We build enclosed welding booths for makers of steel frames, furniture and vehicle parts. Each booth needs a six-axis arc welding robot arm, complete with its wire feeder and torch; the controller and welding source stand in our own cabinets.

1. We take 1,500 arms a year.
2. Reach is 1,420 mm from the upright turning axis to the centre of the wrist.
3. The wrist carries 10 kg, torch included, with its centre of mass up to 100 mm ahead of the tool face and 100 mm off its axis.
4. The arm swings through at least 300 degrees about the upright axis.
5. Each of the three main axes reaches 170 deg/s. Each wrist axis reaches 350 deg/s, also when they move together.
6. It returns to a taught point within 0.1 mm.
7. It welds at 350 A with 1.2 mm solid wire and shielding gas, two shifts a day.
8. Wire comes from a drum on the booth roof; power, signals, welding current and gas arrive behind the base. Nothing on the arm may catch on clamps and fixtures.
9. It bolts to our pedestals by four M16 anchors on a 250 mm square.
10. It weighs at most 160 kg with feeder and torch.
11. Our cabinet supplies 200 V three-phase, 2.5 kW.
12. Protection is IP54, against spatter and grinding dust. Safety is to ISO 10218-1.
13. When power fails, the arm stays where it is.
14. A bent torch neck is changed in the booth with hand tools, and taught programs need no correction.
15. This is a middle-priced machine: cost matters, but less than uptime.
16. The maker should be an established machine builder with machining, grinding, gear cutting, sheet metal, welding, plastics, painting and clean assembly, and with regular foundries, forges, moulders, heat treaters and suppliers of drives and bearings.

The designer's answer:

**What the arm has to hold**

The worst case for the shoulder is the arm stretched level. I estimate 14 kg for the lower arm, 25 kg for the elbow with its drives and feeder, and 18 kg for forearm, wrist and torch. With the full payload on top:

- J2: 9.81 × (14 × 0.3 + 25 × 0.6 + 18 × 1.1 + 10 × 1.49) = 529 N m.
- J3: 9.81 × (18 × 0.5 + 10 × 0.89) = 176 N m.
- J4: the payload's centre lies 200 mm ahead of the J5 axis and 100 mm off line, so 0.224 m × 98 N = 22 N m. The one-sided wrist's own weight can add a few N m.
- J5: its drive also takes the reaction of J6, whose shaft turns about the J5 axis, so (0.2 + 0.1) m × 98 N = 29 N m.
- J6: 0.1 m × 98 N = 9.8 N m.
- J1 lifts no weight, but must turn about 72 kg m² at full stretch. Its peak of 1,225 N m gives 17 rad/s².

**Where the reach comes from**

The shoulder stands 150 mm ahead of J1, the lower arm is 600 mm, and the wrist centre lies 640 mm forward and 200 mm up from the elbow: 150 + 600 + √(640² + 200²) = 1,420 mm. The 150 mm offset keeps that much lever off J2.

| Choice | Taken | Alternative, and why it loses |
|---|---|---|
| Elbow drive | Motor and reducer at the elbow: 7.5 kg at 0.6 m, 44 N m on J2 | Motor at the shoulder with a parallel link: saves that torque, but the link stands in the way when the forearm folds back |
| Torch cable | Through the hollow J4 shaft and tool flange | Outside the forearm: at 80 mm radius, 190 degrees of roll winds up 265 mm of cable |
| Wrist motors | Inside the forearm, ahead of J4 | Behind the elbow, with two drive tubes in the J4 bore: 4 mm walls and 1 mm gaps add 20 mm to a 50 mm bore, and to its bearings |
| Wire feeder | On the elbow: about 6 kg | On the booth wall: more than 2 m of torch cable to push wire through, against about 1 m |

The feeder sits about 200 mm behind the elbow axis, so it takes some 12 N m off J3 when the forearm is level.

**Six drives against six loads**

| Axis | Load, N m | Motor × ratio, N m | Rated / peak, N m | Speed, deg/s | Motor, rpm |
|---|---|---|---|---|---|
| J1 | inertia | 6.4 × 113.75 = 728 | 490 / 1,225 | 210 | 3,980 of 4,000 |
| J2 | 529 | 6.4 × 121 = 774 | 600 / 1,500 | 190 | 3,830 of 4,000 |
| J3 | 176 | 3.2 × 121 = 387 | 245 / 612 | 210 | 4,235 of 5,000 |
| J4 | 22 | 1.3 × 51 = 66 | 55 / 110 | 400 | 3,390 of 5,000 |
| J5 | 29 | 0.64 × 71.4 = 46 | 32 / 64 | 400 | 4,760 of 5,000 |
| J6 | 9.8 | 0.64 × 42.5 = 27 | 20 / 40 | 700 | 4,958 of 5,000 |

J1 to J3 use bought cycloidal reducers. J1's is hollow: its motor stands 108 mm off centre and drives it by a 32:112 gear pair, so a lined pipe with a 50 mm bore carries the cables up the middle.

**A hollow roll axis with little play**

J4 has two spur stages, 14:100 and 16:114. The last wheel is cut on the hollow shaft. A second, narrow wheel is turned against it by four springs of about 125 N at 48 mm radius: 24 N m, just above the payload's 22 N m. With the wrist's own weight or hard acceleration on top, the last stage can still open. The two J4 bearings stand back to back with load centres 131 mm apart. J3's peak puts 612 / 0.131 = 4.7 kN on them, against static ratings of 17 and 10.2 kN.

**A wrist driven from one side**

J5 and J6 gears fill the right side, which leaves the centre line to the 24 mm torch cable. Each axis has a spur stage and a bought 25:1 hypoid pair; J6 adds a mitre pair, whose hollow gear lets the cable through. The price is that J5's motion also turns J6's pinion.

**A lower arm beside the load**

The arm lies about 165 mm to the right of the centre plane. The 53 kg beyond the elbow therefore twist it with 53 × 9.81 × 0.165 = 86 N m. It is a closed box with 8 mm walls; an open channel of the same walls would have about a sixtieth of the torsional stiffness. In bending, J2's peak gives about 25 MPa at the waist.

**What 1,500 a year pays for**

| Pieces | Material | Process, and what it asks |
|---|---|---|
| Base | Cast iron | Sand cast, milled; it doesn't move, so weight is no loss |
| Turret, elbow housing, forearm, wrist housing | Aluminium A356 | Sand cast with cores, for rooms that open several ways |
| Lower arm, two covers, wrist head | Aluminium A356 | Gravity die: draft, stock on the machined faces, and a sand core for the arm's box |
| Wrist gear case | Aluminium 6061-T6 | Milled from plate |
| Gears and pinions | 16MnCr5 | Turned, hobbed, case-hardened, seats ground; mitre teeth milled |
| Hubs, flange, J4 sleeve and nut, stops | 42CrMo4 | Turned |
| Cable pipe, J5 cap, J6 housing | C45 | Turned |
| Hoods, covers, brackets | DC01, S235 | Laser cut and bent |
| Cable bushes and liner | Acetal | Turned |
| Torch insulators | Phenolic laminate | Turned |
| Torch metal parts | 6061-T6, brass, copper, stainless 304 | Turned; neck tubes bent |
| Stop buffers | TPU | Cut from tube |

High-pressure die casting loses: its tools need larger numbers, and its trapped gas hinders heat treatment.

**Current to the wire, and none to the arm**

The neck is an 18 mm copper tube with a 3.5 mm wall: 350 A / 159 mm² = 2.2 A/mm². A laminate mount insulates the torch from the flange; an acetal sheet and shoulder bushes insulate the feeder from its bracket.

**Cables that turn with the joints**

Four cables hang in slack loops in the base before they rise through J1. I estimate up to 235 degrees of twist per metre for the two trunks and 305 for the welding lead, against a rating of 360. The gas hose has the shortest loop: 170 / 0.5 = 340, too close for an estimate, so it must be lengthened. J4 and J6 can twist the torch cable by 190 + 270 = 460 degrees in about 1 m: its maker must confirm that, or the controller must limit their sum. The motor harness is laid sideways into a trough in the lower arm, so it can be changed with its plugs on.

**Building and opening it**

Build upward: base, J1 reducer, turret, J2, lower arm. The elbow with its J3 drive and the complete wrist are bench units; the wrist is measured and shimmed there. Then come the J4 shaft, forearm, wrist, harness, covers, grease and oil, feeder and torch. The torch cable goes in from the front, rear pin first.

**Check against the brief**

1. Volume: processes chosen for it; capacity to be tested.
2. Reach: met, 1,420 mm.
3. Payload: static torque met at J2 (529 of 600 N m), J3, J4 and J6. J5 to be tested: payload and J6 take 29 of its 32 N m, before the head's own weight and the stiffness of the torch cable. These must be worked out before release; if they need more than the 32 − 29.4 = 2.6 N m left, J5 needs a stronger gear set. Life of the wrist's gears and bearings: to be tested; its long hypoid pinions have necks of only 9 mm.
4. Swing: met, 340 degrees. The steel stops meet just beyond it.
5. Speed: main axes met, 190 deg/s or more. Wrist axes met singly, at 400 or more, and together: where J5 and J6 turn J6's pinion the same way, 350 deg/s each adds up to 700. At 2:1, J6's spur stage would hold that sum to 600, so it has 34:20 teeth, or 1.7:1: 700 / 6 × 25 × 1.7 = 4,958 of 5,000 rpm, and 0.64 × 42.5 = 27 N m still covers the rated 20.
6. Return within 0.1 mm: not met by the gears alone; with the controller's help, to be tested. Gear teeth are not ground after hardening, and the hypoid pairs need play. I expect some tenths of a millimetre of lost motion at the wire, which the controller must make up at each reversal. The buyer has yet to confirm that it can.
7. Welding duty: to be tested for heat at the nozzle.
8. Supplies: met, by sockets on the base's rear plate and a wire inlet on the feeder. Catching: missed. The torch conduit bows about 60 mm above the forearm at the wrist, and the elbow's loops of harness and feeder leads reach about 380 and 290 mm to the right of the centre plane. The sleeve's loop at the shoulder reaches about 240 mm, the feed motor's sensor lead arches over 80 mm above the feeder, and the feeder's control lead and gas hose hang about 45 and 140 mm below their sockets. Standing free, all seven can hook a clamp, so sprung holders must draw in the loops, clips must hold the last three close to the feeder, and the feeder must slide back on a spring to draw in the conduit; their travel over J2's, J3's and J5's range has to be worked out and tested. The model below has none of this yet, and can't be released before it is in and the neck gauge under 14 is ready.
9. Anchors: met, four 18 mm holes on a 250 mm square.
10. Mass: met by estimate, 139 kg.
11. Supply: voltage met; power to be tested. The motors add up to 5.8 kW, so the cabinet must limit simultaneous peaks.
12. IP54 and ISO 10218-1: to be tested. The turret hood and forearm mouth are open, so what lies behind them is sealed itself. The torch mount is rigid; collisions are sensed only from motor current.
13. Holding: all six motors have spring-applied brakes, and J2's must hold 529 / 121 = 4.4 N m; to be tested at full stretch.
14. Neck change: hand tools met; no correction to be tested. The keying flats have 0.1 mm of play over about 14 mm, which at 50 mm off axis would be 0.35 mm either way at the wire. So the neck is turned hard against its flats, the way its nut tightens, before the nut is drawn tight, and every neck, the first one too, is set to one gauge before it ships, within 0.1 mm at the wire. The gauge holds it by the same flats, turned the same way. Two necks then differ by at most 0.1 + 0.1 mm, and 0.04 mm for the plug's play in its bore: 0.24 mm, against 0.7 mm. Until that is tested, the tool point must be checked after each change.
15. Cost: not costed. The shimmed wrist is the labour to watch.
16. Shop: met for shaping and machining; nickel plating and blackening must be bought in.

design.py (build123d, millimetres) builds the pieces and their assembly, and ends with product, the parts list, where each made piece names the folder of its shop programs. Its other words: bodies: what moves as one, the first standing still; joins: how the copies of a body hold; joints: a tree, each at 0 in the pose drawn; couples: gears, screws, belts and cables; springs: their two ends; cables: drawn only; order: each copy with the way it comes from, and how far; show: about six seconds of the product at work; stands: false if it is held, hung or bolted down; mounted: what a wall, door or bench holds; yearly: how many are made in a year; spec: the ratings, loads, sizes and flows of such a product; drives: what moves each axis; tools: tool points with their payload; tolerances: datums, sizes and fits that matter, by piece. Part 1 of 5:

FILE: design.py
"""Six-axis hollow-wrist arc welding robot, reach 1420, payload 10 kg, with wire feeder and torch.

Each link has its own frame: at the zero pose X points forward, Y to the robot's left and Z up.
Castings and covers are drawn in their link's frame, turned pieces about their own Z.
"""
import math
from collections import defaultdict
from functools import cache
from typing import NamedTuple

from build123d import *


X, Y, Z = Vector(1, 0, 0), Vector(0, 1, 0), Vector(0, 0, 1)


# ---------------------------------------------------------------- places and kinds of feature

def at_x(x, z=0):
    """The plane of (y, z) at this x."""
    return Plane((x, 0, z), Y, X)


def at_y(y, x=0, z=0):
    """The plane of (x, z) at this y; it looks toward -Y."""
    return Plane((x, y, z), X, -Y)


def at_z(z):
    return Plane.XY.offset(z)


def facing(origin, way, turn=0):
    """A place whose Z points along way."""
    return Plane(origin, Y if abs(Vector(way).X) > 0.9 else X, way).location * Rot(0, 0, turn)


def polar(radius, angle, centre=(0, 0)):
    return centre[0] + radius * math.cos(math.radians(angle)), centre[1] + radius * math.sin(math.radians(angle))


def spaced(count, first=0):
    return [first + 360 * k / count for k in range(count)]


def spots(plane, points):
    return [plane.from_local_coords(point) for point in points]


def circle_of(plane, diameter, angles):
    return spots(plane, [polar(diameter / 2, angle) for angle in angles])


def grid(us, vs):
    return [(u, v) for u in us for v in vs]


def box(u0, u1, v0, v1):
    return [(u0, v0), (u1, v0), (u1, v1), (u0, v1)]


class Metric(NamedTuple):
    pitch: float
    tap_drill: float
    clearance: float
    head: float
    counterbore: float
    key: float


METRIC = {3: Metric(0.5, 2.5, 3.4, 5.5, 6.5, 2.5), 4: Metric(0.7, 3.3, 4.5, 7, 7.5, 3), 5: Metric(0.8, 4.2, 5.5, 8.5, 9.5, 4),
          6: Metric(1, 5, 6.6, 10, 11, 5), 8: Metric(1.25, 6.8, 9, 13, 14, 6), 10: Metric(1.5, 8.5, 11, 16, 17, 8)}
STOCK = 3  # on the machined faces of castings
DRAFT = 2
LEAD_IN = 0.5
EDGE_BREAK = 0.3  # on the open edges of milled faces
PLAY = 0.04  # comes off a pilot or a shaft that is pushed in by hand
SHAFT_FIT, JOURNAL_FIT = 0.012, 0.007  # k5 under large and small inner rings; the outer rings slide in H7 bores, but for those of J4
NEEDLE_FIT, HOUSING_FIT, PRESS_FIT = -0.03, -0.03, 0.02  # round a drawn cup, round an outer ring that must stay tight in warm aluminium, and in a hub
NIP = 0.02  # a clamped bearing ring is measured, and shimmed to stand so far proud of its seat
SHIM = 0.2  # chosen by measuring, from 0.1 to 0.5 in steps of 0.005, to set backlash, preload and nip
SEAL_LEAD = 30  # degrees of the cone that leads a shaft into its seal
MARK = 0.8  # depth of the lines that the zeros are set by
RECESSES = {1: (1.4, 0.75), 1.5: (2.1, 1.15), 1.8: (2.4, 1.35), 2: (2.7, 1.5)}  # O-ring cord: width and depth, for a squeeze of 25%


class Bolts(NamedTuple):
    """Socket screws: spots on the joint face, the way to their heads, and the thickness that they clamp."""
    spots: list
    way: Vector
    d: int
    length: float
    grip: float
    washer: float = 0


class Drill(NamedTuple):
    """Holes from spots down against way. kind: drill, flat (square bottom), ream or tap."""
    spots: list
    way: Vector
    d: float
    depth: float
    kind: str = "drill"
    above: float = 0
    thread: tuple = ()  # diameter, pitch, depth

    @property
    def drilled(self):
        """Diameter and depth of the drill, which goes ahead of a reamer."""
        return (round(self.d) - (0.2 if self.d < 13 else 0.5), self.depth + 1) if self.kind == "ream" else (self.d, self.depth)


class Seat(NamedTuple):
    """A round seat below at. opening: the hole that is there before it is cut. root: the radius round its floor."""
    at: tuple
    way: Vector
    d: float
    depth: float
    opening: float = 0
    lead: float = LEAD_IN
    above: float = 0
    root: float = 0


class Round(tuple):
    """A corner (diameter, z) of a turned section that takes a radius."""

    def __new__(cls, d, z, radius):
        corner = super().__new__(cls, (d, z))
        corner.radius = radius
        return corner


class Flat(NamedTuple):
    """A machined face: all goes that stands over the plane, toward way, within u0, u1, v0, v1."""
    plane: Plane
    way: Vector
    limits: tuple
    above: float = STOCK + 1
    corner: float = 0  # a pocket has round corners


class Groove(NamedTuple):
    """An O-ring groove in a face that looks toward way; its middle runs round circles (u, v, radius)."""
    plane: Plane
    way: Vector
    wheels: list
    cord: float = 1.8


class Scribe(NamedTuple):
    """A V-shaped zero line in a face that looks toward way."""
    start: Vector
    end: Vector
    way: Vector


class Key(NamedTuple):
    """DIN 6885 A; sunk: the depth of its seat in the shaft."""
    width: float
    length: float
    sunk: float


class DiamondPin(NamedTuple):
    """It clocks a joint that a pilot or a round dowel locates; shank: the round length that is pressed in.
    The joint traps its collar in a counterbore; seat: how deep that is, and how much wider than the pin."""
    d: int
    length: int
    shank: int
    seat: int = 1

    @property
    def name(self):
        return f"Diamond pin {self.d}x{self.length}"


class Clip(NamedTuple):
    """A rubber-lined P-clip; reach: from its screw to the middle of what it holds."""
    d: float
    band: float = 1
    width: float = 12

    @property
    def reach(self):
        return self.d / 2 + 6.5 * self.band

    @property
    def middle(self):
        return Vector(self.reach, 0, self.band + self.d / 2)


class Gear(NamedTuple):
    module: float
    teeth: int
    z0: float
    z1: float
    shift: float = 0

    @property
    def tip(self):
        return self.module * (self.teeth + 2 + 2 * self.shift)

    @property
    def backlash(self):
        """Off each tooth. The flanks stay as hardened, so it leaves room for what the quench adds in size and out of round"""
        return round(0.03 + 0.0008 * self.module * self.teeth, 2)


def centres(a, b):
    return a.module * (a.teeth + b.teeth) / 2


def tapped(bolts, through=0):
    size = METRIC[bolts.d]
    thread = through + 2 * size.pitch if through else math.ceil(bolts.length - bolts.grip - bolts.washer + 1.5 * size.pitch)
    return Drill(bolts.spots, bolts.way, size.tap_drill, thread + 2 * size.pitch, "tap", thread=(bolts.d, size.pitch, thread))


def cleared(bolts, from_joint=False):
    if from_joint:
        return Drill(bolts.spots, -bolts.way, METRIC[bolts.d].clearance, bolts.grip + STOCK + 1)
    return Drill([p + bolts.way * bolts.grip for p in bolts.spots], bolts.way, METRIC[bolts.d].clearance, bolts.grip + 0.5)


def sunk(bolts, depth, d=0):
    return Drill([p + bolts.way * bolts.grip for p in bolts.spots], bolts.way, d or METRIC[bolts.d].counterbore, 0, "flat", depth)


def sealed_seat(at, way, d, depth, opening, cord):
    """A seat for a pilot, with a recess for an O-ring round its mouth."""
    width, sunk_by = RECESSES[cord]
    return [Seat(at, way, d + 2 * width, sunk_by, opening, 0), Seat(Vector(at) - way * sunk_by, way, d, depth - sunk_by, opening, 0.3)]


def port(where, way, depth, d=10, pitch=1, face=15, thread=11):
    """A spot-faced, tapped opening for a plug or a sight glass."""
    where = [Vector(p) for p in where]
    return [Drill(where, way, face, 0, "flat", 5), Drill(where, way, d - pitch, depth, "tap", thread=(d, pitch, thread))]


# ---------------------------------------------------------------- sizes: axes

SHOULDER_X, SHOULDER_Z = 150, 450
LOWER_ARM = 600
ELBOW_OFFSET = 200
FOREARM = 640
FLANGE = 100
POSE = {"J1": -35, "J2": 20, "J3": 11, "J4": 25, "J5": 35, "J6": 0}
LIMITS = {"J1": (-170, 170), "J2": (-90, 160), "J3": (-220, 100), "J4": (-190, 190), "J5": (-140, 140), "J6": (-270, 270)}


# ---------------------------------------------------------------- sizes: bought units

class Motor(NamedTuple):
    """AC servo motor with brake and encoder: flange face on z = 0, shaft toward -z."""
    name: str
    rating: str
    square: float
    corners: float
    flange: float
    body: float
    cap: float
    pilot: float
    pilot_length: float
    circle: float
    screw: int
    shaft: float
    shaft_length: float
    key: Key | None
    socket: float
    grams: float
    cord: float  # of the O-ring on its pilot


class Reducer(NamedTuple):
    """Two-stage cycloidal reducer: the case's flange lies on z = 0, the output looks toward +z."""
    name: str
    rating: str
    rim: float
    flange: float
    body: float
    spigot: float
    output: float
    height: float
    grams: float


BORED_SHAFT, SHANK, SHANK_START, SHANK_PIN, SHANK_PIN_Z = 20, 7, 4, 3, 9
MAIN_MOTOR = Motor("Main motor", "2 kW, 200 V, 6.4 N m, top speed 4000 rpm", 130, 165, 14, 135, 36, 110, 5, 145, 8, 22, 42, Key(6, 25, 3.5), 26, 8600, 2)
ELBOW_MOTOR = Motor("Elbow motor", "1 kW, 200 V, 3.2 N m, top speed 5000 rpm", 90, 116, 10, 112, 28, 80, 4, 100, 6, 14, 30, Key(5, 16, 3), 20, 3900, 2)
ROLL_MOTOR = Motor("Roll motor", "400 W, 200 V, 1.3 N m, top speed 5000 rpm, bored shaft", 60, 80, 8, 80, 24, 50, 3, 70, 4, 14, BORED_SHAFT, None, 12, 1100, 1)
WRIST_MOTOR = Motor("Wrist motor", "200 W, 200 V, 0.64 N m, top speed 5000 rpm, slim frame, bored shaft", 48, 61, 6, 88, 18, 36, 3, 54, 3, 14, BORED_SHAFT, None, 0, 800, 1)
J2_REDUCER = Reducer("J2 reducer", "121:1, 600 N m", 176, 20, 142, 18, 112, 52, 7400)
J3_REDUCER = Reducer("J3 reducer", "121:1, 245 N m", 133, 16, 108, 14, 84, 43, 3600)
J1_RATIO, J2_RATIO, J3_RATIO = 32.5, 121, 121
CARRIER_PILOT = 3  # how deep an output sits in the piece that it carries

# Bearings and seals: bore, outside, width
BEARINGS = {"6000": (10, 26, 8), "6816": (80, 100, 10), "7000": (10, 26, 8), "7200": (10, 30, 9), "7902": (15, 28, 7), "7811": (55, 72, 9), "7816": (80, 100, 10),
            "CRB608": (60, 76, 8)}
NEEDLE_BEARING_BORE, NEEDLE_BEARING_OD, NEEDLE_BEARING_L = 14, 20, 12  # HK1412
NEEDLE_BEARING_NEEDLE, NEEDLE_BEARING_N, NEEDLE_BEARING_WALL = 2, 19, 1.0
SEALS = {"Pipe seal": (60, 80, 8), "J4 front seal": (90, 110, 8), "J4 rear seal": (60, 75, 7), "J5 seal": (70, 78, 5), "Wrist seal": (65, 80, 8),
         "J6 rear seal": (45, 52, 4)}
WASHERS = {"Bonded seal M5": (5.7, 9, 1), "Bonded seal M10": (10.7, 16, 1.5), "Toothed washer": (6.4, 11, 0.7),
           "Washer M8": (8.4, 16, 1.6), "Washer M10": (10.5, 20, 2), "Socket backing": (20.2, 34, 4), "Thrust washer": (10, 19.8, 1.5)}
DOWEL_DEPTH = 5.5  # of the holes for a 4 x 10 dowel, on each side of a joint
DIAMOND_PINS = DiamondPin(8, 20, 12, 2), DiamondPin(6, 18, 10, 2), DiamondPin(5, 16, 8), DiamondPin(4, 10, 5), DiamondPin(3, 10, 5)
CARRIER_PIN, J3_CARRIER_PIN, ELBOW_COVER_PIN, WRIST_PIN, WRIST_COVER_PIN = DIAMOND_PINS
CARRIER_PIN_DEPTH = 8.5  # of the hole in each reducer's carrier
COLLAR_PLAY = 0.2  # round and over a diamond pin's collar
SMALL_KEY, HUB_KEY = Key(3, 8, 1.8), Key(4, 20, 2.5)
SPACER = 25  # length of the sleeves that covers, brackets and clips stand on
THIN, MEDIUM, THICK = 1.52, 3.04, 4.76  # sheet gauges
GUARD_RADIUS, THIN_RADIUS = 3.2, 1.6  # inside the bends of the two guards, and of the thin covers

# ---------------------------------------------------------------- sizes: base and J1

FOOT, FOOT_HEIGHT, ANCHOR_PITCH = 283, 20, 250  # four M16 anchors
BASE_TOP, BASE_WALL, BASE_ROOF = 225, 8, 30
BASE_CONE, BASE_FLATS = (320, 9.5), (270, 4.5)  # width at the floor, and lean
BASE_REAR, BASE_BOX_TOP = -180, 175
TURRET_UNDERSIDE, TURRET_DECK, TURRET_PAD = 285, 330, 340
J1_CASE, J1_CASE_PILOT, J1_CARRIER, J1_SLEEVE = 230, 196, 160, 116
J1_SEAT = BASE_TOP - CARRIER_PILOT
J1_GEAR_Z = 298
CENTRE_GEAR, J1_PINION = Gear(1.5, 112, 0, 14), Gear(1.5, 32, 0, 15)
J1_MOTOR_ANGLE = 110
J1_MOTOR_AT = polar(centres(CENTRE_GEAR, J1_PINION), J1_MOTOR_ANGLE)
J1_MOTOR_PLACE = facing((*J1_MOTOR_AT, TURRET_PAD), Z, J1_MOTOR_ANGLE + 90)
J1_CARRIER_BOLTS = Bolts(circle_of(at_z(J1_SEAT), 136, [a + b for a in spaced(3, 60) for b in (-17, 0, 17)]), Z, 10, 65, 48,
                         WASHERS["Bonded seal M10"][2])
J1_CASE_BOLTS = Bolts(circle_of(at_z(TURRET_UNDERSIDE), 213, [58, *range(162, 331, 24)]), Z, 8, 45, 33)
CENTRE_GEAR_BOLTS = Bolts(circle_of(at_z(2), 102, spaced(6)), Z, 5, 12, 6)
PIPE_FLANGE, PIPE_BORE, PIPE_FOOT, PIPE_LENGTH = 72, 54, J1_SEAT - 8, 122
LINER_BORE, LINER_END, LINER_WAY = 50, BASE_TOP - BASE_ROOF - 3, 58  # it hangs in the pipe, and through the base's roof
PIPE_LANES = {"power": (14, -4, 17), "signal": (1, -17, 11), "welding": (-2, 13, 16), "gas": (-17, -2, 8)}  # x, y and diameter, straight at J1's zero
J1_DOWEL = Drill(circle_of(at_z(J1_SEAT), 136, [22]), Z, CARRIER_PIN.d, CARRIER_PIN.shank + 0.5, "ream")
# The old grease leaves under the discs, through the carrier and the base's roof, by a plug in the right side
J1_DRAIN, J1_DRAIN_BORE, J1_DRAIN_SEAL, J1_OUTLET = Vector(0, -70, J1_SEAT), 8, (10, 1.5), Vector(0, -119, 208)
# A stop is one stud: post, collar, a fitted pilot that takes the shear, and M16 below it. One of each pair wears a buffer
STOP_POST, STOP_POST_LENGTH, STOP_KEY = 18, 24, 10
STOP_BUFFER, STOP_BUFFER_BORE, STOP_BUFFER_LENGTH = 26, 17.5, 23
STOP_FOOT, STOP_COLLAR, ELBOW_STOP_COLLAR = 30, 12, 7.5
STOP_PILOT, STOP_PILOT_LENGTH, STOP_THREAD, STOP_PITCH, STOP_SHANK = 20, 5, 16, 2, 24
STOP_RELIEF = -STOP_PILOT_LENGTH - 1.5 * STOP_PITCH
J1_STOP_RADIUS, J2_STOP_RADIUS, J3_STOP_RADIUS = 132, 104, 82
# At the zero of J1, J2 and J3 a gauge pin goes through a reamed hole in each of the two links
ZERO_PIN, J1_ZERO, J2_ZERO, J3_ZERO = 4, polar(117.5, 294), polar(90.5, 112), polar(69, 246)


def motor_bolts(motor, place):
    plane = Plane(place)
    return Bolts(circle_of(plane, motor.circle, spaced(4, 45)), plane.z_dir, motor.screw, {8: 30, 6: 20, 4: 14, 3: 12}[motor.screw], motor.flange)


def motor_seat(motor, place, opening=0):
    return sealed_seat(place.position, Plane(place).z_dir, motor.pilot, motor.pilot_length + 1, opening, motor.cord)


def stop_taps(where, way, length=STOP_SHANK + 1.5 * STOP_PITCH):
    return Drill([Vector(p) for p in where], way, STOP_THREAD - STOP_PITCH, length + 2 * STOP_PITCH, "tap", thread=(STOP_THREAD, STOP_PITCH, length))


def collar_seat(pin, where, way):
    """The diamond pin stands in the last of the holes."""
    return Drill(where[-1:], way, pin.d + pin.seat, pin.seat, "flat")


def stop_seats(taps):
    return [Seat(p, taps.way, STOP_PILOT, STOP_PILOT_LENGTH + 0.5) for p in taps.spots]


J1_MOTOR_BOLTS = motor_bolts(MAIN_MOTOR, J1_MOTOR_PLACE)
BASE_STOP = stop_taps([(J1_STOP_RADIUS, 0, BASE_TOP)], Z)
TURRET_J1_STOP = stop_taps([(-J1_STOP_RADIUS, 0, TURRET_UNDERSIDE)], -Z)
ANCHORS = spots(at_z(FOOT_HEIGHT), grid(*[(-ANCHOR_PITCH / 2, ANCHOR_PITCH / 2)] * 2))
PANEL_FACE = BASE_REAR - THICK
PANEL_BOLTS = Bolts(spots(at_x(BASE_REAR), grid((-76, 76), (28, 156))), -X, 6, 14, THICK, WASHERS["Toothed washer"][2])
PANEL_SOCKETS = {"welding": (-48, 80), "gas": (-30, 53)}
SOCKET_THREAD = 20  # M20 x 1.5
WELDING_BUSH, WELDING_FLAT, WELDING_SHANK = 26, 11.8, 16  # the welding socket's shell goes through the plate, with a flat against turning
HARNESS_Z, HARNESS_CUTOUT = 124, (-54, 54, -17.5, 17.5)  # bulkhead housing of size 24 B
HARNESS_PLACE = facing((PANEL_FACE, 0, HARNESS_Z), -X)
HARNESS_BOLTS = Bolts(spots(at_z(0), grid((-65, 65), (-16, 16))), Z, 4, 10, 5)
EARTH_AT, LUG = (-21, 92), 0.8
EARTH_STUD = Bolts([Vector(BASE_REAR, *EARTH_AT)], X, 6, 14, WASHERS["Toothed washer"][2] + LUG)
# Each of the four cables has a clip on a bracket behind the connector plate. From there it hangs in a loop and rises free to the turret
CABLE_BRACKET_BOLTS = Bolts(spots(at_x(BASE_REAR), grid([-62], (50, 98))), X, 4, 35, SPACER + THICK)
CABLE_BRACKET_Y, BASE_CLIP_X = -38, BASE_REAR + 42
BASE_CLIPS = {use: Clip(d) for use, (_, _, d) in PIPE_LANES.items()}
BASE_CLIP_SEATS = {"power": (HARNESS_Z, Y), "signal": (HARNESS_Z + 10, -Y), "welding": (PANEL_SOCKETS["welding"][1], -Y), "gas": (PANEL_SOCKETS["gas"][1] + 7, Y)}
BASE_CLIP_PLANES = {use: Plane((BASE_CLIP_X, CABLE_BRACKET_Y + THICK * (side == Y), z - BASE_CLIPS[use].reach), Z, side) for use, (z, side) in BASE_CLIP_SEATS.items()}
BASE_CLIP_BOLTS = [Bolts([plane.origin], plane.z_dir, 4, 6, BASE_CLIPS[use].band) for use, plane in BASE_CLIP_PLANES.items()]
BATTERY_AT = (34, 68)
BATTERY_PLACE = facing((PANEL_FACE, *BATTERY_AT), -X, 90)
BATTERY_BOLTS = Bolts(spots(at_z(0), [(-18, -38), (18, 38)]), Z, 4, 12, 7.5)
BATTERY_LID_BOLTS = Bolts(spots(at_z(18), grid([0], (-38, 38))), Z, 4, 12, 3)

# ---------------------------------------------------------------- sizes: turret and J2

TURRET_PLAN = [(-158, 35), (-158, -72), (-92, -140), (62, -140), (135, -62), (135, 76), (72, 124), (8, 196), (-126, 148)]
SHOULDER_BOSS, SHOULDER_HALF = 98, 35
UPRIGHT = [(SHOULDER_X, SHOULDER_Z, SHOULDER_BOSS), (48, 425, 20), (38, 300, 10), (142, 300, 10), (229, 411, 15)]  # centre and radius of each corner
J2_MOTOR_PLACE = facing((SHOULDER_X, SHOULDER_HALF, SHOULDER_Z), Y, 90)
J2_REDUCER_PLACE = facing((SHOULDER_X, -SHOULDER_HALF, SHOULDER_Z), -Y)
J2_MOTOR_BOLTS = motor_bolts(MAIN_MOTOR, J2_MOTOR_PLACE)
J2_CASE_BOLTS = Bolts(circle_of(Plane(J2_REDUCER_PLACE), 159, spaced(12, 15)), -Y, 8, 35, J2_REDUCER.flange)
STOP_MARGIN = 13  # degrees from a block's middle to the other's, at the end of J2's range
TURRET_J2_STOPS = stop_taps(circle_of(Plane(J2_REDUCER_PLACE), 2 * J2_STOP_RADIUS,
                                       [90 - LIMITS["J2"][0] + STOP_MARGIN, 90 - LIMITS["J2"][1] - STOP_MARGIN]), -Y)
J1_PORTS = spots(at_z(TURRET_DECK - 1), [(42, -70), (-28, -85)])  # grease in, and air out while it is first filled
J2_PORT = (SHOULDER_X, 16, SHOULDER_Z + SHOULDER_BOSS - 2)
EYE_AT = (SHOULDER_X, -12, SHOULDER_Z + SHOULDER_BOSS - 2)
HOOD_FRONT, HOOD_KNEE, HOOD_SIDE, HOOD_WIDTH, HOOD_TOP, HOOD_SLOPE = 20, -78, -52, 67, 458, 56
ARCH_REAR, ARCH_FRONT, ARCH_TOP, ARCH_RADIUS = -88, -42, 402, 22  # where the harness leaves the hood
HOOD_BOLTS = Bolts(spots(at_z(TURRET_DECK), grid((-28, 8), [HOOD_SIDE - 14]) + grid([-130], (-24, 10))), Z, 5, 10, MEDIUM)
TURRET_JUNCTION_BOLTS = Bolts(spots(at_z(TURRET_DECK), [(-75, -42), (-75, 6)]), Z, 5, 10, 4)
TURRET_JUNCTION, ELBOW_JUNCTION = (38, 52), (24, 27)  # width and height

# ---------------------------------------------------------------- sizes: lower arm

ARM_PARTING = -137
ARM_J2_FACE = -SHOULDER_HALF - J2_REDUCER.height + CARRIER_PILOT
ELBOW_FACE = -66
ARM_J3_FACE = ELBOW_FACE - J3_REDUCER.height + CARRIER_PILOT
ARM_OUTSIDE, ARM_RIM, ARM_WALL = -202, 12, 8
ARM_BOX = (96, 528)  # between these two bulkheads the arm is a closed box
ARM_HAND_HOLES, ARM_HAND_HOLE = (300, 439), 46  # in the box's outer wall, under the cover
# The harness is laid from the side into a trough in that wall. The cover presses a slit grommet onto it at each end
ARM_TROUGH, ARM_TROUGH_WIDTH, ARM_TROUGH_DEPTH = (186, 534), 23, 22
HARNESS, HARNESS_SLEEVE = 16, 24
GROMMET_SEAT, GROMMET_CORNER, GROMMET_HEIGHT, GROMMET_SQUEEZE, GROMMET_SNOUT = (-15, 15, -10, 10), 6.5, 24, 1, (20, 34)
GROMMET_DEPTH = GROMMET_HEIGHT - GROMMET_SQUEEZE
ARM_HARNESS_Y = ARM_OUTSIDE + GROMMET_DEPTH / 2
ARM_SIDE = (74, 50, 66)  # half widths at shoulder, waist and elbow
ARM_INNER = [(ARM_J2_FACE + STOCK, -90, 0), (ARM_J2_FACE + STOCK, 124, 20), (-129, 205, 80), (-129, 470, 40), (ARM_J3_FACE + STOCK, 500, 12), (ARM_J3_FACE + STOCK, 690, 0)]
ARM_OUTER = [(-166, 690, 0), (-166, 612, 60), (ARM_OUTSIDE, 530, 40), (ARM_OUTSIDE, 222, 80), (-145, -5, 120), (-145, -90, 0)]  # y, z, radius
ARM_FLOOR = [(-106, -90, 0), (-106, 148, 30), (-137, 202, 80), (-137, 480, 40), (-128, 510, 30), (-128, 690, 0)]
ARM_J2_BOLTS = Bolts(circle_of(at_y(ARM_J2_FACE - CARRIER_PILOT), 84, spaced(9, 10)), -Y, 10, 35, 18, WASHERS["Washer M10"][2])
ARM_J3_BOLTS = Bolts(circle_of(at_y(ARM_J3_FACE - CARRIER_PILOT, z=LOWER_ARM), 62, spaced(9, 10)), -Y, 8, 30, 18, WASHERS["Washer M8"][2])
ARM_J2_DOWEL = Drill(circle_of(at_y(ARM_J2_FACE - CARRIER_PILOT), 96, [30]), Y, CARRIER_PIN.d, CARRIER_PIN.shank + 0.5, "ream")
ARM_J3_DOWEL = Drill(circle_of(at_y(ARM_J3_FACE - CARRIER_PILOT, z=LOWER_ARM), 70, [30]), Y, J3_CARRIER_PIN.d, J3_CARRIER_PIN.shank + 0.5, "ream")
ARM_STOPS = stop_taps([(0, ARM_J2_FACE, J2_STOP_RADIUS), (0, ARM_J3_FACE, LOWER_ARM - J3_STOP_RADIUS)], Y)
ARM_SEAL, ARM_SEALS_AT = (40, 2), [(0, ARM_J2_FACE - CARRIER_PILOT, 0), (0, ARM_J3_FACE - CARRIER_PILOT, LOWER_ARM)]  # round the grease outlets
ARM_COVER = (-45, 45, 240, 516)
ARM_COVER_BOLTS = Bolts(spots(at_y(ARM_OUTSIDE), grid((-34, 34), [378])), -Y, 5, 12, THIN)
ARM_CLAMP_Z = (256, 500)
ARM_CLAMP_BOLTS = Bolts(spots(at_y(ARM_OUTSIDE), grid((-34, 34), ARM_CLAMP_Z)), -Y, 5, 16, THIN + 4)
ARM_PORTS = [(0, ARM_J2_FACE - CARRIER_PILOT - ARM_J2_BOLTS.grip, 0), (0, ARM_J3_FACE - CARRIER_PILOT - ARM_J3_BOLTS.grip, LOWER_ARM)]  # grease outlets

# ---------------------------------------------------------------- sizes: elbow, J3 and J4

ELBOW_FRONT, ELBOW_REAR, ELBOW_LEFT, ELBOW_COVER = 40, -55, 82, 20
ELBOW_SECTION = [(85, -80), (85, 66), (63, 97), (-14, 97), (-77, 32), (-77, -35), (-54, -118), (72, -118)]  # about the J4 line
ELBOW_NOSE = [polar(74, angle) for angle in spaced(8, -22.5)]
SHELF_FRONT, SHELF_REAR, SHELF_UNDERSIDE, SHELF_TOP = 85, -112, 61, 95
J3_MOTOR_FACE = -10
J3_MOTOR_PLACE = facing((0, J3_MOTOR_FACE, 0), Y, 180)
J3_REDUCER_PLACE = facing((0, ELBOW_FACE, 0), -Y)
J3_MOTOR_BOLTS = motor_bolts(ELBOW_MOTOR, J3_MOTOR_PLACE)
J3_CASE_BOLTS = Bolts(circle_of(at_y(ELBOW_FACE), 121, spaced(12, 15)), -Y, 6, 30, J3_REDUCER.flange)
ELBOW_STOP = stop_taps(circle_of(at_y(ELBOW_FACE), 2 * J3_STOP_RADIUS, [30]), -Y, 31)
J4_GEAR, J4_PINION = Gear(1, 114, -8, 7, -0.4), Gear(1, 16, -9, 13, 0.4)
# Four springs turn a second, narrow wheel against the first with 24 N m, so that the two bear on both flanks of the pinion
SCISSOR_GEAR, SCISSOR_HUB, SCISSOR_FLOAT = J4_GEAR._replace(z0=J4_GEAR.z1, z1=12.5), 84, 0.15
SCISSOR_TURN = math.degrees((J4_GEAR.backlash + J4_PINION.backlash) / (J4_GEAR.module * J4_GEAR.teeth / 2))
SPRING_RADIUS, SPRING_ANGLES, SPRING_POCKET = 48, spaced(4), (21, 7.6, 3.6)
SPRING_WIRE, SPRING_OUTER, SPRING_COILS, SPRING_FREE, SPRING_FITTED = 1.4, 7, 7, 20, 16
SETTING_PIN = polar(49, 45)  # a 4 mm pin holds the teeth in line until the pinion is in
J4_WHEEL, MOTOR_PINION = Gear(0.6, 100, 2, 10, -0.3), Gear(0.6, 20, 21.5, 28.5)
J5_MOTOR_PINION = MOTOR_PINION._replace(teeth=14, shift=0.3)  # the J4 motor has one too
COUNTER_ANGLE, J4_MOTOR_ANGLE = 50, -50
COUNTER_AT = polar(centres(J4_GEAR, J4_PINION), COUNTER_ANGLE, (0, ELBOW_OFFSET))
J4_MOTOR_AT = polar(centres(J4_WHEEL, J5_MOTOR_PINION), J4_MOTOR_ANGLE, COUNTER_AT)
PINION_WAY = 20  # the hole that a motor's shaft and pinion pass
OIL_BATH = [(0, ELBOW_OFFSET, 61), (-28, 130, 10), (46, 130, 10), (*J4_MOTOR_AT, PINION_WAY / 2), (*COUNTER_AT, 33)]
GROOVE_OUT = 2.5  # from an oil room's edge to the middle of its O-ring
ELBOW_GROOVE = Groove(at_x(ELBOW_REAR), X, [(y, z, r + GROOVE_OUT) for y, z, r in OIL_BATH])
COVER_BACK = ELBOW_REAR - ELBOW_COVER
J4_MOTOR_TURN = -70
J4_MOTOR_PLACE = facing((COVER_BACK, *J4_MOTOR_AT), -X, -J4_MOTOR_TURN)
J4_MOTOR_BOLTS = motor_bolts(ROLL_MOTOR, J4_MOTOR_PLACE)
GEAR_ROOM_FLOOR, J4_SHAFT_END, J4_SHAFT_REAR, J4_BORE = 14, 46, -88, 50
# The J4 bearings stand back to back, their load centres 131 apart. The outer rings are pressed against inboard shoulders of housing and cover;
# the inner rings lie between a sleeve that the forearm backs and a nut, which is set to a preload of 600 N and locked
J4_FRONT_SHOULDER, J4_REAR_SHOULDER = GEAR_ROOM_FLOOR + 5, ELBOW_REAR - 3.5
J4_SLEEVE_START, J4_NUT_FACE = J4_FRONT_SHOULDER + BEARINGS["7816"][2], J4_REAR_SHOULDER - BEARINGS["7811"][2]
J4_NUT_HEAD, J4_NUT_PILOT, J4_THREAD, J4_NUT_BACK, J4_NUT_SCREW = 66, 54.5, 54, -84, -80
J4_MOUTH, J4_SEAT_END = J4_NUT_BACK - 13, J4_SLEEVE_START - 0.5
# The countershaft runs in a needle bearing and a ball bearing; it is shimmed to an end float against a thrust washer
COUNTER_END, COUNTER_FLOAT, WHEEL_BORE, WHEEL_HUB = GEAR_ROOM_FLOOR + 0.5 + NEEDLE_BEARING_L, 0.05, 12, 24
ELBOW_COVER_BOLTS = Bolts(spots(at_x(ELBOW_REAR, ELBOW_OFFSET), [(-12, 84), (-66, 28), (-66, -32), (-48, -88), (12, -88), (70, -88), (73, -40), (58, 88)]),
                          -X, 5, 25, 14)
ELBOW_DOWELS = spots(at_x(ELBOW_REAR, ELBOW_OFFSET), [(-40, 58), (73, -64)])
J4_GLASS = (-6, ELBOW_LEFT - 1.5, 232)
J4_MARK = [polar(radius, 105) for radius in (57, 74)]
J4_VENT, J4_FILLER, J3_PORT = (-22, 30, 294), (COVER_BACK, 10, 130), (-70.5, -36, 0)
# For transport J2 stands at -30 and J3 at 30, and a two-leg sling takes the turret's eye and a second M10 eye in this hole
ELBOW_EYE_AT = (-22, 0, 295)
NOSE_TAPS = Bolts(circle_of(at_x(ELBOW_FRONT, ELBOW_OFFSET), 128, spaced(12)), X, 4, 5, 0)
BOX_FACE = ELBOW_LEFT + SPACER  # inside of the two covers on the elbow's left
BOX_GRIP = BOX_FACE + THIN - ELBOW_LEFT
MOTOR_HOOD_BOLTS = Bolts(spots(at_y(ELBOW_LEFT), [(-22, 178), (-42, 178)]), Y, 4, 35, BOX_GRIP)
SOCKET_BOX_BOLTS = Bolts(spots(at_y(ELBOW_LEFT), [(-46, 126), (-30, 149)]), Y, 4, 35, BOX_GRIP)
TOOL_SOCKET, TOOL_SOCKET_BARREL = Vector(-14, BOX_FACE, 120), 30
TOOL_SOCKET_BOLTS = Bolts(circle_of(at_y(BOX_FACE, TOOL_SOCKET.X, TOOL_SOCKET.Z), 44, spaced(2, 135)), Y, 3, 6, THIN)
SPARE_HOLE, SMALL_SPARE_HOLE = 10, 5
HOOD_SPARE_HOLE = Drill([Vector(-136, BOX_FACE + THIN, 179)], Y, SPARE_HOLE, THIN, "flat")
HOOD_SMALL_SPARE_HOLE = Drill([Vector(-10 + THIN_RADIUS + THIN, 93, 174.5)], X, SMALL_SPARE_HOLE, THIN, "flat")
SHELF_TAPS = Bolts(spots(at_y(ELBOW_LEFT), grid((-80, -20), [78])), Y, 6, 7, 0)  # for cable clamps
SHELF_PAD = 20
GUARD_BOLTS = Bolts(spots(at_x(SHELF_FRONT), grid((-16, 26, 68), [78])), X, 6, 12, MEDIUM)
ELBOW_JUNCTION_BOLTS = Bolts(spots(at_z(SHELF_TOP - 3), [(68, -52), (68, 4)]), Z, 5, 12, 4)
LEAD_CLIP, CLIP_FACE = Clip(30, 2, 15), -76  # it holds the feeder's leads in their sleeve
LEAD_CLIP_PLANE = Plane((0, CLIP_FACE, 176), -Z, -Y)
CLIP_AT = LEAD_CLIP_PLANE.from_local_coords(LEAD_CLIP.middle)
CLIP_BOLT = Bolts([LEAD_CLIP_PLANE.origin], -Y, 6, 12, LEAD_CLIP.band)
WRIST_CLIP, WRIST_CLIP_PLANE = Clip(12), Plane((COVER_BACK - SPACER, 50, 165), Z, -X)  # it holds the four wrist leads ahead of the J4 bore
WRIST_CLIP_BOLT = Bolts([WRIST_CLIP_PLANE.origin + X * SPACER], -X, 4, 35, SPACER + WRIST_CLIP.band)
LEAD_SLEEVE, TIE_BAND, TIE_WIDTH, TIE_TAB = 14, 1.2, 4.8, 16
SLEEVE_TIES = [Plane((4, 90, 161), Y, Z), Plane((-4, 90, 187.5), Y, (-1, 0, 0.85))]
HARNESS_BRACKET = (-61, -33, 68, 86)  # the harness's sleeve is tied to it ahead of the junction
HARNESS_BRACKET_BOLTS = Bolts(spots(at_x(SHELF_FRONT), grid((-53, -41), [76])), X, 4, 12, MEDIUM)
HARNESS_TIE = Plane((118, -84, HARNESS_BRACKET[3] + GUARD_RADIUS + MEDIUM + HARNESS_SLEEVE / 2), -Z, Y - X)
TAB_TIE_AT = Vector(SHELF_FRONT - GUARD_RADIUS - 25, 97 + GUARD_RADIUS - LEAD_SLEEVE / 2, 72)
BRACKET_BOLTS = Bolts(spots(at_x(SHELF_REAR), grid((-48, -10, 28, 66), [76])), -X, 8, 20, THICK)
BRACKET_TOP, INSULATOR = 100, 3
FEEDER_FLOOR = BRACKET_TOP + INSULATOR
FEEDER_FRONT, FEEDER_REAR, FEEDER_RIGHT, FEEDER_SPLIT, FEEDER_LEFT, FEEDER_TOP = -122, -280, -98, 18, 130, 252
FEEDER_BOLTS = Bolts(spots(at_z(FEEDER_FLOOR), grid((-260, -145), (-60, 70))), -Z, 6, 20, THICK + INSULATOR + 2)

# ---------------------------------------------------------------- sizes: forearm

FOREARM_ROOT, TUBE_END, FOREARM_END = ELBOW_FRONT + 1, 350, 452
FOREARM_INSIDE, FOREARM_OUTSIDE = -24, -99
# x, right side, left side, half height, right chamfer, left chamfer
FOREARM_ROWS = [(FOREARM_ROOT - STOCK, -64, 62, 60, 33, 33), (75, -70, 61, 60, 30, 31), (170, -102, 59, 60, 11, 29), (FOREARM_END + STOCK, -102, 55, 60, 7, 26)]
FOREARM_ROOM = [(63, -60, 55, 54, 28, 29), (78, -63, 54, 54, 27, 28), (172, -90, 52, 53, 8, 26), (TUBE_END + 20, -90, 50, 52, 6, 23)]
FOREARM_CIRCLE = 68
FOREARM_GLAND = 2  # the chamfer that presses one O-ring against both the J4 shaft and its sleeve
FOREARM_DOWEL = polar(FOREARM_CIRCLE / 2, 0)
FOREARM_BOLTS = Bolts(circle_of(at_x(J4_SHAFT_END), FOREARM_CIRCLE, spaced(10, 18)), -X, 5, 65, J4_SHAFT_END - J4_GEAR.z0, WASHERS["Bonded seal M5"][2])
SIDE_COVER = (184, 438, -46, 46)
SIDE_COVER_BOLTS = Bolts(spots(at_y(FOREARM_OUTSIDE), grid((196, 310, 424), (-38, 38))), -Y, 4, 10, THIN)
INNER_COVER = (366, 450, -52, 52)
INNER_COVER_BOLTS = Bolts(spots(at_y(FOREARM_INSIDE), grid((378, 422), (-44, 44))), Y, 5, 10, THIN)
FOREARM_PAD = (86, 63, 0)  # seat for a cable clamp
# A lug hangs from the roof behind the side cover. Its clip holds the wrist leads, so that J4's twist and pull stay off the motors' plugs
FOREARM_LUG_X, FOREARM_LUG_FACE, FOREARM_LUG_END = 226, -66, 4
FOREARM_CLIP_PLANE = at_y(FOREARM_LUG_FACE, FOREARM_LUG_X, FOREARM_LUG_END + 8)
FOREARM_CLIP_BOLT = Bolts([FOREARM_CLIP_PLANE.origin], -Y, 4, 10, WRIST_CLIP.band)

# ---------------------------------------------------------------- sizes: wrist

WRIST_FACE, WRIST_FLANGE = 484, 10
WRIST_SECTION, WRIST_CORNER = (-101, FOREARM_INSIDE, -60, 60), 9
WRIST_INNER, WRIST_MIDDLE, WRIST_OUTER, WRIST_COVER = -57, -78, -98, 12
WRIST_OUTLINE = [polar(55.5, angle, (FOREARM, 0)) for angle in spaced(8, -112.5)[:6]] + [(FOREARM - 58, 16), (FOREARM - 58, -16)]
WRIST_ANGLES = (*spaced(8, -112.5)[:6], 180)
WRIST_SCOOP = [(522, 20), (568, 20), (630, 62), (630, 90), (522, 90)]  # on each side of the band that the conduit lies along
WRIST_BOLTS = Bolts(spots(at_x(FOREARM_END), grid([-91], (-55.5, 55.5)) + grid([-30], (-47, -35, 35, 47))), X, 5, 50, WRIST_FACE + WRIST_FLANGE - FOREARM_END)
# Two round dowels pass three pieces; each piece has both holes reamed in one set-up, to this true position
WRIST_DOWELS, WRIST_DOWEL_ZONE = grid([-30], (-18, 18)), 0.015
GEAR_CASE_BOLTS = Bolts(spots(at_x(WRIST_FACE), grid([-60], (-53, 53))), -X, 4, 25, 19)  # they keep the wrist shut when it is off the forearm
WRIST_COVER_BOLTS = Bolts(circle_of(at_y(WRIST_OUTER, FOREARM), 95, WRIST_ANGLES), -Y, 4, 14, 6)
WRIST_COVER_DOWELS = circle_of(at_y(WRIST_OUTER, FOREARM), 94, (-135, 45))
WRIST_COVER_GROOVE = Groove(at_y(WRIST_OUTER, FOREARM), Y, [(0, 0, 43)])
GEAR_POCKET, GEAR_POCKET_CORNER, GEAR_CASE_FLOOR = (-95, -50, -44, 44), 15, 11
GEAR_CASE_GROOVE = Groove(at_x(WRIST_FACE), X, [(y, z, GEAR_POCKET_CORNER + GROOVE_OUT) for y, z in
                                                box(*[edge + side * GEAR_POCKET_CORNER for edge, side in zip(GEAR_POCKET, (1, -1, 1, -1))])])
WRIST_GLASS = (FOREARM, WRIST_OUTER - WRIST_COVER + 1, 29)
WRIST_COVER_PORTS = circle_of(at_y(WRIST_GLASS[1], FOREARM), 60, (0, 180, 290))  # to fill and drain in any mounting
WRIST_OUTLET, WRIST_INLET = (FOREARM, WRIST_MIDDLE, 51), (472, -74, 59)
CAP_FACE, HEAD_FACE, HUB_FACE = -45, -44, -39
J5_BEARING, J5_LIP = -53, 4.5  # the crossed roller ring's inner face, and the thickness of the shoulder behind it
CAP_BOLTS = Bolts(circle_of(at_y(WRIST_INNER, FOREARM), 92, WRIST_ANGLES), Y, 4, 14, 7)

# High-ratio hypoid set, bought generated and lapped in pairs: a two-start pinion, and a ring whose flanks are the pinion's envelope
RING_TEETH, PINION_STARTS, HYPOID_OFFSET, HYPOID_PITCH, HYPOID_FLANK = 50, 2, 20, 3.2, 30
HYPOID_PLAY = 0.015  # along the pinion, shimmed to 0.012 to 0.018; run-out and cold take 0.007 at most, and the controller makes up the rest at each reversal
PINION_PITCH_D, PINION_TIP, PINION_ROOT = 11.2, 12.8, 9.2
PINION_NOSE, PINION_HEEL = -22, -39  # from the J5 axis
PINION_NECK, PINION_BLEND, PINION_HEEL_RADIUS = 9, 6, 1  # the neck behind the teeth, and its radii to the journal's cone and to the heel
RING_INSIDE, RING_OUTSIDE, RING_HEIGHT, RING_ADDENDUM, RING_DEDENDUM = 62, 80, 11, 0.8, 1.1
RING_BACK = J5_BEARING - BEARINGS["CRB608"][2]
RING_CIRCLE, RING_BORE = 42, 32
RING_NIP = 0.01  # of the inner bearing ring that the J5 ring clamps with its rim
RING_BOLTS = Bolts(circle_of(at_z(0), RING_CIRCLE, spaced(8, 22.5)), Z, 4, 14, 8)
J6_RING_BOLTS = RING_BOLTS._replace(length=12, grip=6)  # they come from the ring's back, where their heads are sunk
# The hub's pilot centres the ring, and one dowel in a radial slot keys it; the J6 ring lies the other way up
RING_DOWEL, J6_RING_DOWEL, RING_SLOT = (0, RING_CIRCLE / 2), (0, -RING_CIRCLE / 2), (4.8, 4 + PLAY)
J5_PINION_AT = (RING_BACK - RING_HEIGHT + RING_ADDENDUM - PINION_PITCH_D / 2, -HYPOID_OFFSET)
J6_PINION_AT = (2 * WRIST_MIDDLE - J5_PINION_AT[0], HYPOID_OFFSET)
WRIST_WHEEL, J5_WHEEL = Gear(0.6, 34, 0, 6.5), Gear(0.6, 40, 0, 6.5, -0.3)
WRIST_STAGES = {"J5": (J5_WHEEL, J5_MOTOR_PINION), "J6": (WRIST_WHEEL, MOTOR_PINION)}
WRIST_MOTOR_ANGLES = {"J5": -18, "J6": 18}
PINIONS_AT = {"J5": J5_PINION_AT, "J6": J6_PINION_AT}
WRIST_MOTORS_AT = {axis: polar(centres(*WRIST_STAGES[axis]), WRIST_MOTOR_ANGLES[axis], at) for axis, at in PINIONS_AT.items()}
WRIST_MOTOR_PLACES = {axis: facing((FOREARM_END, *at), -X) for axis, at in WRIST_MOTORS_AT.items()}
RETAINER_BOLTS = Bolts(spots(at_x(WRIST_FACE), grid((-86, -70), [0]) + grid([-68], (-38, 38))), -X, 4, 10, MEDIUM)
PINION_KEY_Z, COUNTER_KEY_Z, CROSS_KEY_Z = -161, ELBOW_REAR + (J4_WHEEL.z0 + WHEEL_HUB) / 2, 72
THRUST_PAIR = 2 * BEARINGS["7200"][2]  # back to back; the shaft's nut closes their ground-in preload

# Mitre pair with stub teeth. After hardening the two are lapped together on the bench and kept as a pair;
# the cross shaft is then shimmed to a play of 0.03 at the heel, where it is least
MITRE_MODULE, MITRE_TEETH, MITRE_FACE, MITRE_ADDENDUM, MITRE_DEDENDUM, MITRE_BACKLASH = 2, 34, 8, 1.6, 2.2, 0.04
MITRE_CONE = MITRE_MODULE * MITRE_TEETH / math.sqrt(2)

HEAD_RADIUS, HEAD_BACK, HEAD_FRONT, J6_BEARING, J6_END = 50, 18, 57, 55, 88
HEAD_REAR = HEAD_BACK - 2
# A bell-mouthed bush stands still in the head and reaches into the mitre gear, so that the torch cable bends over plastic
WRIST_MOUTH, WRIST_THROAT, WRIST_MOUTH_FLAT = HEAD_REAR - 8, 36, 19.8
WRIST_MOUTH_BOLTS = Bolts(circle_of(at_x(HEAD_REAR), 62, (-90, 0, 90)), -X, 3, 10, 4.5)
HEAD_BOLTS = Bolts(circle_of(at_y(HUB_FACE), 85, (78, 118, 159, 201, 242, 282)), Y, 4, 16, 11)
HEAD_DOWELS = [polar(85 / 2, angle) for angle in (98, 262)]
HEAD_SCALLOPS = [(-26, 11, *sorted((29 * side, 43 * side))) for side in (-1, 1)]
HEAD_FLOOR, CROSS_FLOOR = 26.5, 28  # of the rooms round the mitre gear and round the cross shaft's

J5_MARK, J6_MARK, FLANGE_MARK = grid([0], (45, 53)), grid((39, 45), [0]), grid((30.5, 38), [0])
J6_BOLTS = Bolts(circle_of(at_x(HEAD_FRONT), 92, (-140, -90, -30, 30, 90, 140)), X, 4, 14, 6)
FLANGE_BOLTS = Bolts(circle_of(at_z(58), 50, spaced(4)), Z, 4, 40, 33)
FLANGE_DOWELS = circle_of(at_z(58), 50, spaced(2, 45))
TOOL_BOLTS = Bolts(circle_of(at_z(FLANGE), 56, spaced(4, 45)), Z, 4, 35, 27)  # the tool face: 65 h7, M4 on a 56 circle
TOOL_DOWEL = circle_of(at_z(FLANGE), 56, [22.5])

# ---------------------------------------------------------------- sizes: torch

TOOL_REACH, TOOL_OFFSET, NECK_ANGLE, FREE_WIRE = 404, 50, 22, 15
NECK, NECK_WALL, NECK_START, NECK_RADIUS, NECK_END = 18, 3.5, 190, 60, 45  # the conductor
NECK_KNEE = TOOL_REACH - TOOL_OFFSET / math.tan(math.radians(NECK_ANGLE))
NOZZLE_END = round(TOOL_OFFSET / math.sin(math.radians(NECK_ANGLE)) - FREE_WIRE, 1)  # from the knee
NECK_SLEEVE, NECK_BARE = 0.5, 213  # the insulating sleeve's wall, and where it starts
JACKET, JACKET_WALL, JACKET_GAP = 21, 1, 2  # the steel jacket stops so far short of the live brass at both ends
NOSE_SCREW_Z, SLEEVE_SCREW_Z, MOUNT_CAP = 123.5, 52, Vector(0, 34.5, 20)
SEAM = 1.5  # width of the turned lines
CABLE_END, CABLE_COLLAR, CONTACT_FACE = 100, 127, 152  # the cable's connector, which takes the neck's plug
# The finished cable goes in from the front: its rear connector is a pin on a barrel that passes the mount's bore
MOUNT_BORE, CABLE_BARREL, POWER_PIN, POWER_PIN_LENGTH = 28, 27, 16, 20
KEY_FLATS, KEY_PLAY = (7.5, -9), 0.05  # two unlike flats on the plug fit the connector's fork one way only

# ---------------------------------------------------------------- sizes: turned pieces, as (diameter, z) round the section


def steps(start, *lengths):
    """(diameter, where it ends) for each step of a shaft or a bore."""
    points = []
    for d, end in lengths:
        points += [(d, start), (d, end)]
        start = end
    return points


def section_of(outside, inside=None):
    return outside + (inside or [(0, outside[0][1]), (0, outside[-1][1])])[::-1]


def seam(d, z):
    """Two steps: a cylinder as far as z, and a turned line."""
    return (d, z), (d - 1, z + SEAM)


def seal_cone(d, z, way, drop=3.5):
    """The end of a seal track at z, which looks along way (1 or -1)."""
    return [(d, z - way * round(drop / 2 / math.tan(math.radians(SEAL_LEAD)), 1)), (d - drop, z)][::way]


def stop_section(collar):
    top = collar + STOP_POST_LENGTH
    return section_of(steps(-STOP_SHANK, (STOP_THREAD, STOP_RELIEF), (13, -STOP_PILOT_LENGTH), (STOP_PILOT - PLAY, 0), (STOP_FOOT, collar), (STOP_POST, top)),
                      steps(-STOP_SHANK, (0, top - STOP_KEY), (STOP_KEY, top)))


def mitre_point(height, toe=False):
    """A point at the heel or the toe of a mitre tooth, so high over the pitch cone; z runs from the apex."""
    scale_to = (1 - MITRE_FACE / MITRE_CONE if toe else 1) / math.sqrt(2)
    return 2 * (MITRE_CONE + height) * scale_to, (MITRE_CONE - height) * scale_to


MITRE_RIM = [mitre_point(-2.6, True), mitre_point(MITRE_ADDENDUM, True), mitre_point(MITRE_ADDENDUM), mitre_point(-2.6)]
MITRE_WEB, MITRE_BODY = MITRE_RIM[1][1], MITRE_RIM[-1][0]

# Inside the joints
WHEEL_SEAT = WHEEL_BORE + PRESS_FIT
SMALL_JOURNAL, CROSS_JOURNAL = (d + JOURNAL_FIT for d in (10, 15))
FRONT_TRACK, REAR_TRACK, J5_TRACK, MITRE_TRACK = (SEALS[name][0] for name in ("J4 front seal", "J4 rear seal", "J5 seal", "J6 rear seal"))
CABLE_PIPE = section_of(steps(0, (PIPE_FLANGE + 0.05, 8 - RECESSES[2][1]), (PIPE_FLANGE - 2 * RECESSES[2][0], 8)) + [(60, 8)] + seal_cone(60, PIPE_LENGTH, 1),
                        steps(0, (PIPE_BORE, PIPE_LENGTH)))
LINER_LENGTH = PIPE_FOOT + PIPE_LENGTH - LINER_END
PIPE_LINER = section_of(steps(-LINER_LENGTH, (PIPE_BORE - 0.4, -33)) + steps(-30, (PIPE_BORE + 0.1, 0), (55.8, 3)),
                        [Round(LINER_BORE, -LINER_LENGTH, 1.2), Round(LINER_BORE, 3, 2)])
CENTRE_GEAR_BLANK = section_of(steps(0, (CENTRE_GEAR.tip, CENTRE_GEAR.z1), (85, 16), (80 + SHAFT_FIT, 26)), steps(0, (J1_SLEEVE, 2), (66, 26)))
J1_PINION_BLANK = section_of(steps(0, (J1_PINION.tip, J1_PINION.z1), (40, 35)), steps(0, (MAIN_MOTOR.shaft, 35)))
J4_SHAFT_BLANK = section_of(steps(J4_SHAFT_REAR, (J4_THREAD, COVER_BACK), (J4_THREAD - 1.4, COVER_BACK + 2), (J4_NUT_PILOT - PLAY, J4_NUT_FACE + 0.4))
                            + steps(J4_NUT_FACE + 0.8, (55 + SHAFT_FIT, J4_REAR_SHOULDER + 1.5), (58.5, J4_GEAR.z0), (J4_GEAR.tip, J4_GEAR.z1),
                                    (SCISSOR_HUB - PLAY, J4_FRONT_SHOULDER), (80 + SHAFT_FIT, J4_SEAT_END), (80 - PLAY, J4_SHAFT_END)),
                            [(J4_BORE + 1, J4_SHAFT_REAR)] + steps(J4_SHAFT_REAR + 3, (J4_BORE, J4_SHAFT_END)))
J4_SLEEVE = section_of(seal_cone(FRONT_TRACK, J4_SLEEVE_START, -1, 4) + [(FRONT_TRACK, FOREARM_ROOT)], steps(J4_SLEEVE_START, (80, FOREARM_ROOT)))
J4_NUT = section_of(steps(J4_NUT_BACK, (J4_NUT_HEAD, COVER_BACK - 1)) + [(REAR_TRACK, COVER_BACK - 1)] + seal_cone(REAR_TRACK, J4_NUT_FACE, 1, 1.4),
                    steps(J4_NUT_BACK, (J4_THREAD, COVER_BACK), (J4_NUT_PILOT, J4_NUT_FACE)))
J4_MOUTH_BUSH = section_of([Round(J4_NUT_HEAD, J4_MOUTH, 2), (J4_NUT_HEAD, J4_NUT_BACK)],
                           [Round(J4_BORE, J4_MOUTH, 4), (J4_BORE, J4_MOUTH + 5)] + steps(J4_MOUTH + 5, (J4_THREAD + 1, J4_SHAFT_REAR - 0.5), (J4_THREAD, J4_NUT_BACK)))
SCISSOR_BLANK = section_of(steps(SCISSOR_GEAR.z0, (SCISSOR_GEAR.tip, SCISSOR_GEAR.z1), (89, J4_FRONT_SHOULDER - SCISSOR_FLOAT)),
                           steps(SCISSOR_GEAR.z0, (SCISSOR_HUB, J4_FRONT_SHOULDER - SCISSOR_FLOAT)))
COUNTERSHAFT_BLANK = section_of(steps(ELBOW_REAR - BEARINGS["6000"][2], (SMALL_JOURNAL, ELBOW_REAR), (WHEEL_SEAT, ELBOW_REAR + WHEEL_HUB), (14.2, J4_PINION.z0),
                                      (J4_PINION.tip, J4_PINION.z1), (NEEDLE_BEARING_BORE, COUNTER_END - COUNTER_FLOAT)))
J4_WHEEL_BLANK = section_of(steps(J4_WHEEL.z0, (J4_WHEEL.tip, J4_WHEEL.z1), (22, WHEEL_HUB)), steps(J4_WHEEL.z0, (WHEEL_BORE, WHEEL_HUB)))
MOTOR_PINION_BLANK, J5_MOTOR_PINION_BLANK = (section_of(steps(SHANK_START, (SHANK + JOURNAL_FIT, gear.z0), (gear.tip, gear.z1))) for gear in (MOTOR_PINION, J5_MOTOR_PINION))
WRIST_WHEEL_BLANK, J5_WHEEL_BLANK = (section_of(steps(0, (gear.tip, gear.z1), (15, 10)), steps(0, (10, 10))) for gear in (WRIST_WHEEL, J5_WHEEL))
HYPOID_PINION_SHAFT = section_of(steps(-173, (8, -167), (6.6, -165.5), (SMALL_JOURNAL, WRIST_FACE + THRUST_PAIR - FOREARM), (15, -63), (14, -48))
                                 + [Round(PINION_NECK, -45.5, PINION_BLEND), (PINION_NECK, PINION_HEEL)])
HYPOID_PINION_HEAD = section_of([(PINION_NECK, PINION_HEEL - 2 * PINION_HEEL_RADIUS), Round(PINION_NECK, PINION_HEEL, PINION_HEEL_RADIUS)]
                                + steps(PINION_HEEL, (PINION_TIP, PINION_NOSE)))
HYPOID_RING_BLANK = section_of(steps(SHIM, (65, J5_LIP + 0.5), (RING_OUTSIDE, RING_HEIGHT)), steps(SHIM, (RING_BORE, RING_BOLTS.grip), (RING_INSIDE, RING_HEIGHT)))
J5_HUB_SHOULDER, J5_RING_SEAT, CAP_SHOULDER = HUB_FACE - J5_BEARING - SHIM + RING_NIP, HUB_FACE - RING_BACK, CAP_FACE - J5_BEARING - SHIM + NIP
J6_RING_SEAT, CROSS_NUT_Z, CROSS_SHOULDER, J6_SHOULDER = 87, 91, -WRIST_OUTER, J6_BEARING + BEARINGS["CRB608"][2] + SHIM - NIP
J5_HUB = section_of(steps(0, (94 - PLAY, 5)) + [(J5_TRACK, 5)] + seal_cone(J5_TRACK, J5_HUB_SHOULDER - 1, 1, 2.2)
                    + steps(J5_HUB_SHOULDER - 1, (65, J5_HUB_SHOULDER), (60, J5_RING_SEAT), (RING_BORE - PLAY, 28)), steps(0, (24, 3), (28, 28)))
J5_CAP = section_of(steps(0, (102, 12)), [(SEALS["J5 seal"][1], 0), Round(SEALS["J5 seal"][1], 5.3, 0.5)]
                    + steps(5.3, (71, CAP_SHOULDER), (76, 12 - RECESSES[1.5][1]), (76 + 2 * RECESSES[1.5][0], 12)))
CROSS_FACE = CROSS_FLOOR + 0.5  # the toes of its teeth are faced off here
CROSS_RIM = [(d0 + (d1 - d0) * (CROSS_FACE - z0) / (z1 - z0), CROSS_FACE) for (d0, z0), (d1, z1) in zip(MITRE_RIM, MITRE_RIM[1:3])]
CROSS_SHAFT_BLANK = section_of([MITRE_RIM[0], *CROSS_RIM, *MITRE_RIM[2:], (MITRE_BODY, 38)]
                               + steps(38, (22, 41), (19, 42 - SHIM), (CROSS_JOURNAL, 88), (13.5, CROSS_NUT_Z - 1), (15, CROSS_SHOULDER - 1.5),
                                       (13.5, CROSS_SHOULDER), (SMALL_JOURNAL, 106)))
